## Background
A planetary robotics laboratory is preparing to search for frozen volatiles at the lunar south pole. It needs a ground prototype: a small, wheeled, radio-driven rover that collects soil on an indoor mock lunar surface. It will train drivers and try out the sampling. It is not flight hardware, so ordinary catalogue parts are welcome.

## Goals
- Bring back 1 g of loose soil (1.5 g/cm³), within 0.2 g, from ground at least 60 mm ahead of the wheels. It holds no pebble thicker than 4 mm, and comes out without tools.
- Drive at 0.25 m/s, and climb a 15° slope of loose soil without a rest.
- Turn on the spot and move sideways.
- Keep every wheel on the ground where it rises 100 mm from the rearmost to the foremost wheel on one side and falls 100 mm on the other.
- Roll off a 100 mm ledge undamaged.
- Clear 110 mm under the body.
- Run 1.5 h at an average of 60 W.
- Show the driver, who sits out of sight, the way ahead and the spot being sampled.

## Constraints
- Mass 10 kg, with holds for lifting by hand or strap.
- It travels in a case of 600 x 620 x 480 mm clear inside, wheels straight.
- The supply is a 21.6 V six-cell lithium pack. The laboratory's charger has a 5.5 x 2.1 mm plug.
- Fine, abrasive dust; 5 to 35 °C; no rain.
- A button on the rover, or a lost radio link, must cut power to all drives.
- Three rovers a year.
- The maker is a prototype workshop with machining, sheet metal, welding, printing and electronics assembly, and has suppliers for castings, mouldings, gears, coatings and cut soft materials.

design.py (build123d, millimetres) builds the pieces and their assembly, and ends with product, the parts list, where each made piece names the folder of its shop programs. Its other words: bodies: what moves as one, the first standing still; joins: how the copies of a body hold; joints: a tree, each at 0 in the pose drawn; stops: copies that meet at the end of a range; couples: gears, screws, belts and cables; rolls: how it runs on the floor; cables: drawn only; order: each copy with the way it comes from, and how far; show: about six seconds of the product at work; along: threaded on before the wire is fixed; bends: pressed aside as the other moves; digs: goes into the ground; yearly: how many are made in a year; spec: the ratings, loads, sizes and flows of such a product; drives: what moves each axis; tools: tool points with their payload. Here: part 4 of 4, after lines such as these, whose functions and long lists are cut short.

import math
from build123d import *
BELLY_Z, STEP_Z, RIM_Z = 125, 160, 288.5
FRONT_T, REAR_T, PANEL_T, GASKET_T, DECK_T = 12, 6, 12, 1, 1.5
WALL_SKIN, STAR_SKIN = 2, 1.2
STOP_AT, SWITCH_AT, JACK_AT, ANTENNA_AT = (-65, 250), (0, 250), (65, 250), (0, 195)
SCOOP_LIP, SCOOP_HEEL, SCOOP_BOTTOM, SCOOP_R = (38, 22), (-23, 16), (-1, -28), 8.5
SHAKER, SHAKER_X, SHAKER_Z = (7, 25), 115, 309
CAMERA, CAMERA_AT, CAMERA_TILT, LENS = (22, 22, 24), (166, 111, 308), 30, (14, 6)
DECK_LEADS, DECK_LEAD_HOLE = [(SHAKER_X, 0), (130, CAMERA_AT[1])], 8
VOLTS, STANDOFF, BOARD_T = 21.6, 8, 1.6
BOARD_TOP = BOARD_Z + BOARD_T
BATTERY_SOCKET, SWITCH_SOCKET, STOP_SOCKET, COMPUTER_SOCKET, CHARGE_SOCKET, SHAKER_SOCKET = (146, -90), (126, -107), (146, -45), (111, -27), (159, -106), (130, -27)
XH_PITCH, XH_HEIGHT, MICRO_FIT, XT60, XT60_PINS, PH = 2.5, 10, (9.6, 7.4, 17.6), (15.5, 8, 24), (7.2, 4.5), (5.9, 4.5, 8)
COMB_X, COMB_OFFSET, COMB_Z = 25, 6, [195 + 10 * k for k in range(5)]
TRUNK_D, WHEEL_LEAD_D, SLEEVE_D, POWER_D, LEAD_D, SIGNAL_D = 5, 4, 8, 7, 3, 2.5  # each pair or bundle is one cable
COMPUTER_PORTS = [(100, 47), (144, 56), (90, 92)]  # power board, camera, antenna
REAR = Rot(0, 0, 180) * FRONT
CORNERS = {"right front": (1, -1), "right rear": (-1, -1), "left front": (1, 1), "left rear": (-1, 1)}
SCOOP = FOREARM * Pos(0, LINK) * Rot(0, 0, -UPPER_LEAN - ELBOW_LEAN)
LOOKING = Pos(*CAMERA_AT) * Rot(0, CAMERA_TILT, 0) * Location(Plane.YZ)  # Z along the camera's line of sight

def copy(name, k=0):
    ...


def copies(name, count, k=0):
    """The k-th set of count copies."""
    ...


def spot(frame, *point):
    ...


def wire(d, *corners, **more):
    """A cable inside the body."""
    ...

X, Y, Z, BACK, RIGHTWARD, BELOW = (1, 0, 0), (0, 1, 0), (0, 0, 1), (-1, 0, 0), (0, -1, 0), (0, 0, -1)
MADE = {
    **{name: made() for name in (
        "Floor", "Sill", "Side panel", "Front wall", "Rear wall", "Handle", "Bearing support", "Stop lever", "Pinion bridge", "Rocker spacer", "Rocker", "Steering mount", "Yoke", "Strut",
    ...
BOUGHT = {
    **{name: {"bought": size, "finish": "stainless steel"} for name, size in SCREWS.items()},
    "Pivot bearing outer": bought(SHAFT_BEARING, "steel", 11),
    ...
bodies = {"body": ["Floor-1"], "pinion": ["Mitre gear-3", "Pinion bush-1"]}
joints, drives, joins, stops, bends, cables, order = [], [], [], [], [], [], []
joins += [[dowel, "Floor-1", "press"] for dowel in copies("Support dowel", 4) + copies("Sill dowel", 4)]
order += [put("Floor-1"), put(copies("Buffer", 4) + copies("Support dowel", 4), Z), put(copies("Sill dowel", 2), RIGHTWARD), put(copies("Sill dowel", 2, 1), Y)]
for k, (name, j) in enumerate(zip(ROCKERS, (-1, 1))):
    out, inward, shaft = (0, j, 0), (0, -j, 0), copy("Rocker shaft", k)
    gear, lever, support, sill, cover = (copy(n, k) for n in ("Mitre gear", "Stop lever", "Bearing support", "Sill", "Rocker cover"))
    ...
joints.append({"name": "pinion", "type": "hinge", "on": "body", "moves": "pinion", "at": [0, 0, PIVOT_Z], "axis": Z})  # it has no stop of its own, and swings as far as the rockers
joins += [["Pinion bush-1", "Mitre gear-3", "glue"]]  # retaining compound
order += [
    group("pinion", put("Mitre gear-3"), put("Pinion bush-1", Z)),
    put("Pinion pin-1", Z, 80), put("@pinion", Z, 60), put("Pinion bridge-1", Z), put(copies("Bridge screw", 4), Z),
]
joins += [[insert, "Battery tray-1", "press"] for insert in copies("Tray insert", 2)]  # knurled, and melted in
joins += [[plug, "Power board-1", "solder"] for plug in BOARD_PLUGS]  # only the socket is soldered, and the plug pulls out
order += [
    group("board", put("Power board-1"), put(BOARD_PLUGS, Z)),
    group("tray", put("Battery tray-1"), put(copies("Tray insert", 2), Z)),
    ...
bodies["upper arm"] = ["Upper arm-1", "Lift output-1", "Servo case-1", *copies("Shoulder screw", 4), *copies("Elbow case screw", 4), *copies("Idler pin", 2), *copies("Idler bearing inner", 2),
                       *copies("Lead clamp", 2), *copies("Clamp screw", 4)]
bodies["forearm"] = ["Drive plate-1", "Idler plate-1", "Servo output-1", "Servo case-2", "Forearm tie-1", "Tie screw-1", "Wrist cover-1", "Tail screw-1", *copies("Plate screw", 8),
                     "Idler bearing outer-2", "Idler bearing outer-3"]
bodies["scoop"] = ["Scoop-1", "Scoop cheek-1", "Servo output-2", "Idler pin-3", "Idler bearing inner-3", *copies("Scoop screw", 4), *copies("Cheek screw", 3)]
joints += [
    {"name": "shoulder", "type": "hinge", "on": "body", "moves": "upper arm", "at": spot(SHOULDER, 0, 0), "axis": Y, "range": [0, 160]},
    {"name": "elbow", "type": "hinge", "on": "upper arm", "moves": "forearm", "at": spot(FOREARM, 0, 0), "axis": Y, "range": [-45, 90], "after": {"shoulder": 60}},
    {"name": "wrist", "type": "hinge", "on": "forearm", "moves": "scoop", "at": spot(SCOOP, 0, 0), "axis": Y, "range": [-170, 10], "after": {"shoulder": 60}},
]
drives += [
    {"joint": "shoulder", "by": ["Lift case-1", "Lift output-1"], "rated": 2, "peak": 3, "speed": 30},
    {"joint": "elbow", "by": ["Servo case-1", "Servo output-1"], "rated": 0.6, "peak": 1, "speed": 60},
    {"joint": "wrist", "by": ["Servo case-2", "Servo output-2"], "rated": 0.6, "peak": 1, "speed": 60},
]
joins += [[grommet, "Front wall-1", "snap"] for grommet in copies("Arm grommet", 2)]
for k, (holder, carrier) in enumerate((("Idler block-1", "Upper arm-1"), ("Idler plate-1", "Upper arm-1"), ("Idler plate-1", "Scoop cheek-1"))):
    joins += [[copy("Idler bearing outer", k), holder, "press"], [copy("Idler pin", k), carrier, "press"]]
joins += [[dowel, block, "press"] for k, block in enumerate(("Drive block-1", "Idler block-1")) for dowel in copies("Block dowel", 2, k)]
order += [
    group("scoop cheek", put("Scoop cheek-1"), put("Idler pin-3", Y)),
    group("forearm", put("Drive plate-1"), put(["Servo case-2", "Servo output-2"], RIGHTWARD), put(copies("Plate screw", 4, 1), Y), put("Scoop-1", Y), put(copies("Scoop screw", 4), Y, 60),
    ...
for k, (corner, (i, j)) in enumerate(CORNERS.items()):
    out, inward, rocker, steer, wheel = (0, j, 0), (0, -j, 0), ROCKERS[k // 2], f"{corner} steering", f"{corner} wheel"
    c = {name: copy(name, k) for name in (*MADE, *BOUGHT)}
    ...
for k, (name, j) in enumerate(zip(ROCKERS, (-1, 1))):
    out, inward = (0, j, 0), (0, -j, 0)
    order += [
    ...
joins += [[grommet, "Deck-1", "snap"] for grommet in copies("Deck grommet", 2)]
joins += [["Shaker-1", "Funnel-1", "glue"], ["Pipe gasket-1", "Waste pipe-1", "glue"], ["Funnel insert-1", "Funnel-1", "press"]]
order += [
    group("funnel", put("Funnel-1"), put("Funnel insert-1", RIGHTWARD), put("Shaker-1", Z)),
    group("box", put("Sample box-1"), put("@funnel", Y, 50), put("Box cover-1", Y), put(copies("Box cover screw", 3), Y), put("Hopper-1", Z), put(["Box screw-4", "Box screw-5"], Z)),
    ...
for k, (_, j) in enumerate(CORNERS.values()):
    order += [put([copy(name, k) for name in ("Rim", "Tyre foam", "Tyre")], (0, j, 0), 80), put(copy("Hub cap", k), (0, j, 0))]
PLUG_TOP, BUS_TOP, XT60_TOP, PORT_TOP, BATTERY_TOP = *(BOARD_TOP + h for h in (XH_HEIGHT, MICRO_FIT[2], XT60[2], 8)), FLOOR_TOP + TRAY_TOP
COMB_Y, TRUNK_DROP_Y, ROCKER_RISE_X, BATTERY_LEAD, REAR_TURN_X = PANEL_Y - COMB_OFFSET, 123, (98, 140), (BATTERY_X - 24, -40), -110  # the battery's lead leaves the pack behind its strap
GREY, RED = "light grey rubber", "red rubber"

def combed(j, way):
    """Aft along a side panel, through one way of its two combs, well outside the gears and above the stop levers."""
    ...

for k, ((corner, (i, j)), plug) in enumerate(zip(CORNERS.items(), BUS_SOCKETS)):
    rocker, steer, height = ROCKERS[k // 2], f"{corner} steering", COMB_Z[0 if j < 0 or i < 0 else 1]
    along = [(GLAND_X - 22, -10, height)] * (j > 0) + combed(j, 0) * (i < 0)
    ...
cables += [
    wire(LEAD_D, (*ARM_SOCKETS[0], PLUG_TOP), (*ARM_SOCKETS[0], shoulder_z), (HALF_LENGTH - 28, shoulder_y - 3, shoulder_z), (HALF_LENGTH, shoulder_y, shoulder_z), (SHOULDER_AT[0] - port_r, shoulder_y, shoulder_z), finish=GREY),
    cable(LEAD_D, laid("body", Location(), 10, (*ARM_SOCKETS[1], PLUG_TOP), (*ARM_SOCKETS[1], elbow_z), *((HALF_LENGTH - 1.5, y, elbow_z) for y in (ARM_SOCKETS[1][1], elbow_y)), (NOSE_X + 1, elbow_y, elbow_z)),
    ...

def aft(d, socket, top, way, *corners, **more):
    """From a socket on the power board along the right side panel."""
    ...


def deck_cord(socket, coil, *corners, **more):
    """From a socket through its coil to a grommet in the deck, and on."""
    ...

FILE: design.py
# Shaker and camera hang on coiled cords, over 500 long from socket to deck: the deck slides aft, lifts clear and stands beside the open tub, where a hand pulls their plugs.
COIL_R, COIL_PITCH, COIL_TURNS, SHAKER_COIL, CAMERA_COIL = 12, 6, 5.5, ((96, -5), 222), ((110, 99), 215)
camera_rear, camera_back = (spot(LOOKING, 0, 0, -CAMERA[2] / 2 - s) for s in (0, 29.5))

cables += [
    aft(POWER_D, BATTERY_SOCKET, XT60_TOP, 3, (*BATTERY_LEAD, COMB_Z[3]), (*BATTERY_LEAD, BATTERY_TOP), finish=RED),
    aft(POWER_D, SWITCH_SOCKET, XT60_TOP, 2, (REAR_TURN_X, -SWITCH_AT[0], SWITCH_AT[1]), spot(REAR, *SWITCH_AT, REAR_T - WALL_SKIN - 18), finish=RED),
    aft(LEAD_D, CHARGE_SOCKET, PLUG_TOP, 1, (REAR_TURN_X - 20, -JACK_AT[0] - 50, COMB_Z[1]), (REAR_TURN_X - 20, -JACK_AT[0], JACK_AT[1]), spot(REAR, *JACK_AT, REAR_T - 13)),
    aft(LEAD_D, STOP_SOCKET, PLUG_TOP, 4, (REAR_TURN_X + 30, -STOP_AT[0], STOP_AT[1] + 15), (REAR_TURN_X, -STOP_AT[0], STOP_AT[1]), spot(REAR, *STOP_AT, REAR_T - 30), finish="yellow rubber"),
    wire(TRUNK_D, (*COMPUTER_SOCKET, PLUG_TOP), (*COMPUTER_SOCKET, PORT_TOP + 28), (*COMPUTER_PORTS[0], PORT_TOP + 28), (*COMPUTER_PORTS[0], PORT_TOP)),
    deck_cord((*SHAKER_SOCKET, BOARD_TOP + PH[2]), SHAKER_COIL, (*DECK_LEADS[0], RIM_Z - 5), (*DECK_LEADS[0], SHAKER_Z), finish=GREY),
    deck_cord((*COMPUTER_PORTS[1], PORT_TOP), CAMERA_COIL, (*DECK_LEADS[1], RIM_Z - 5), (*DECK_LEADS[1], camera_back[2]), camera_rear),
    wire(SIGNAL_D, (*COMPUTER_PORTS[2], PORT_TOP), (*COMPUTER_PORTS[2], COMB_Z[2]), *combed(1, 2), (REAR_TURN_X - 30, -ANTENNA_AT[0], ANTENNA_AT[1]), spot(REAR, *ANTENNA_AT, REAR_T - 9)),
]

STEERS = [f"{corner} steering" for corner in CORNERS]
product = {
    "name": "Lunar soil-sampling rover, ground prototype",
    "yearly": 3,
    "pieces": {**{name: {"folder": name.lower().replace(" ", "_"), **piece} for name, piece in MADE.items()}, **BOUGHT},
    "bodies": bodies,
    "joins": joins,
    "joints": joints,
    "stops": stops,
    "bends": bends,
    "couples": [
        {"follows": "pinion", "drive": "right rocker", "ratio": 1, "between": ["Mitre gear-3", "Mitre gear-1"]},
        {"follows": "left rocker", "drive": "pinion", "ratio": -1, "between": ["Mitre gear-2", "Mitre gear-3"]},
    ],
    "drives": drives,
    "tools": [{"on": "Scoop-1", "at": spot(SCOOP, *SCOOP_LIP), "payload_kg": 0.09}],  # a full scoop, 60 cm3 of soil, of which the cup keeps 1 g
    "digs": ["Scoop-1", "Scoop cheek-1", *copies("Cheek screw", 3)],
    "rolls": {"along": X, "wheels": [[f"{corner} wheel", copy("Tyre", k)] for k, corner in enumerate(CORNERS)]},
    "cables": cables,
    "order": order,
    "show": [
        {"move": {"roll": 120, "right rocker": 6}, "seconds": 0.7},
        {"move": {"roll": 240, "right rocker": 0}, "seconds": 0.7},
        # The wheels stand while the wrist cuts 8 mm deep: loose soil asks 4 N at the lip, and the elbow holds 5.5. On a stone the drivers' torque limit lets the arm fold back.
        {"move": {"shoulder": 160, "elbow": -16, "wrist": 10}, "seconds": 1.3},
        {"move": {"wrist": -144}, "seconds": 0.8},
        {"move": {"shoulder": 0, "elbow": 0, "wrist": 0}, "seconds": 1.3},
        {"move": {"wrist": -100}, "seconds": 0.5},
        {"move": {"elbow": -6, "wrist": -114}, "seconds": 0.4},
        {"move": {"elbow": 0, "wrist": -100}, "seconds": 0.3},
        {"move": {"wrist": 0, **{name: 40 * -i * j for name, (i, j) in zip(STEERS, CORNERS.values())}}, "seconds": 0.7},
        {"move": {name: 0 for name in STEERS}, "seconds": 0.5},
    ],
    "spec": {"grams": 10000, "volts": VOLTS, "watts": 60, "run_hours": 1.5},
}
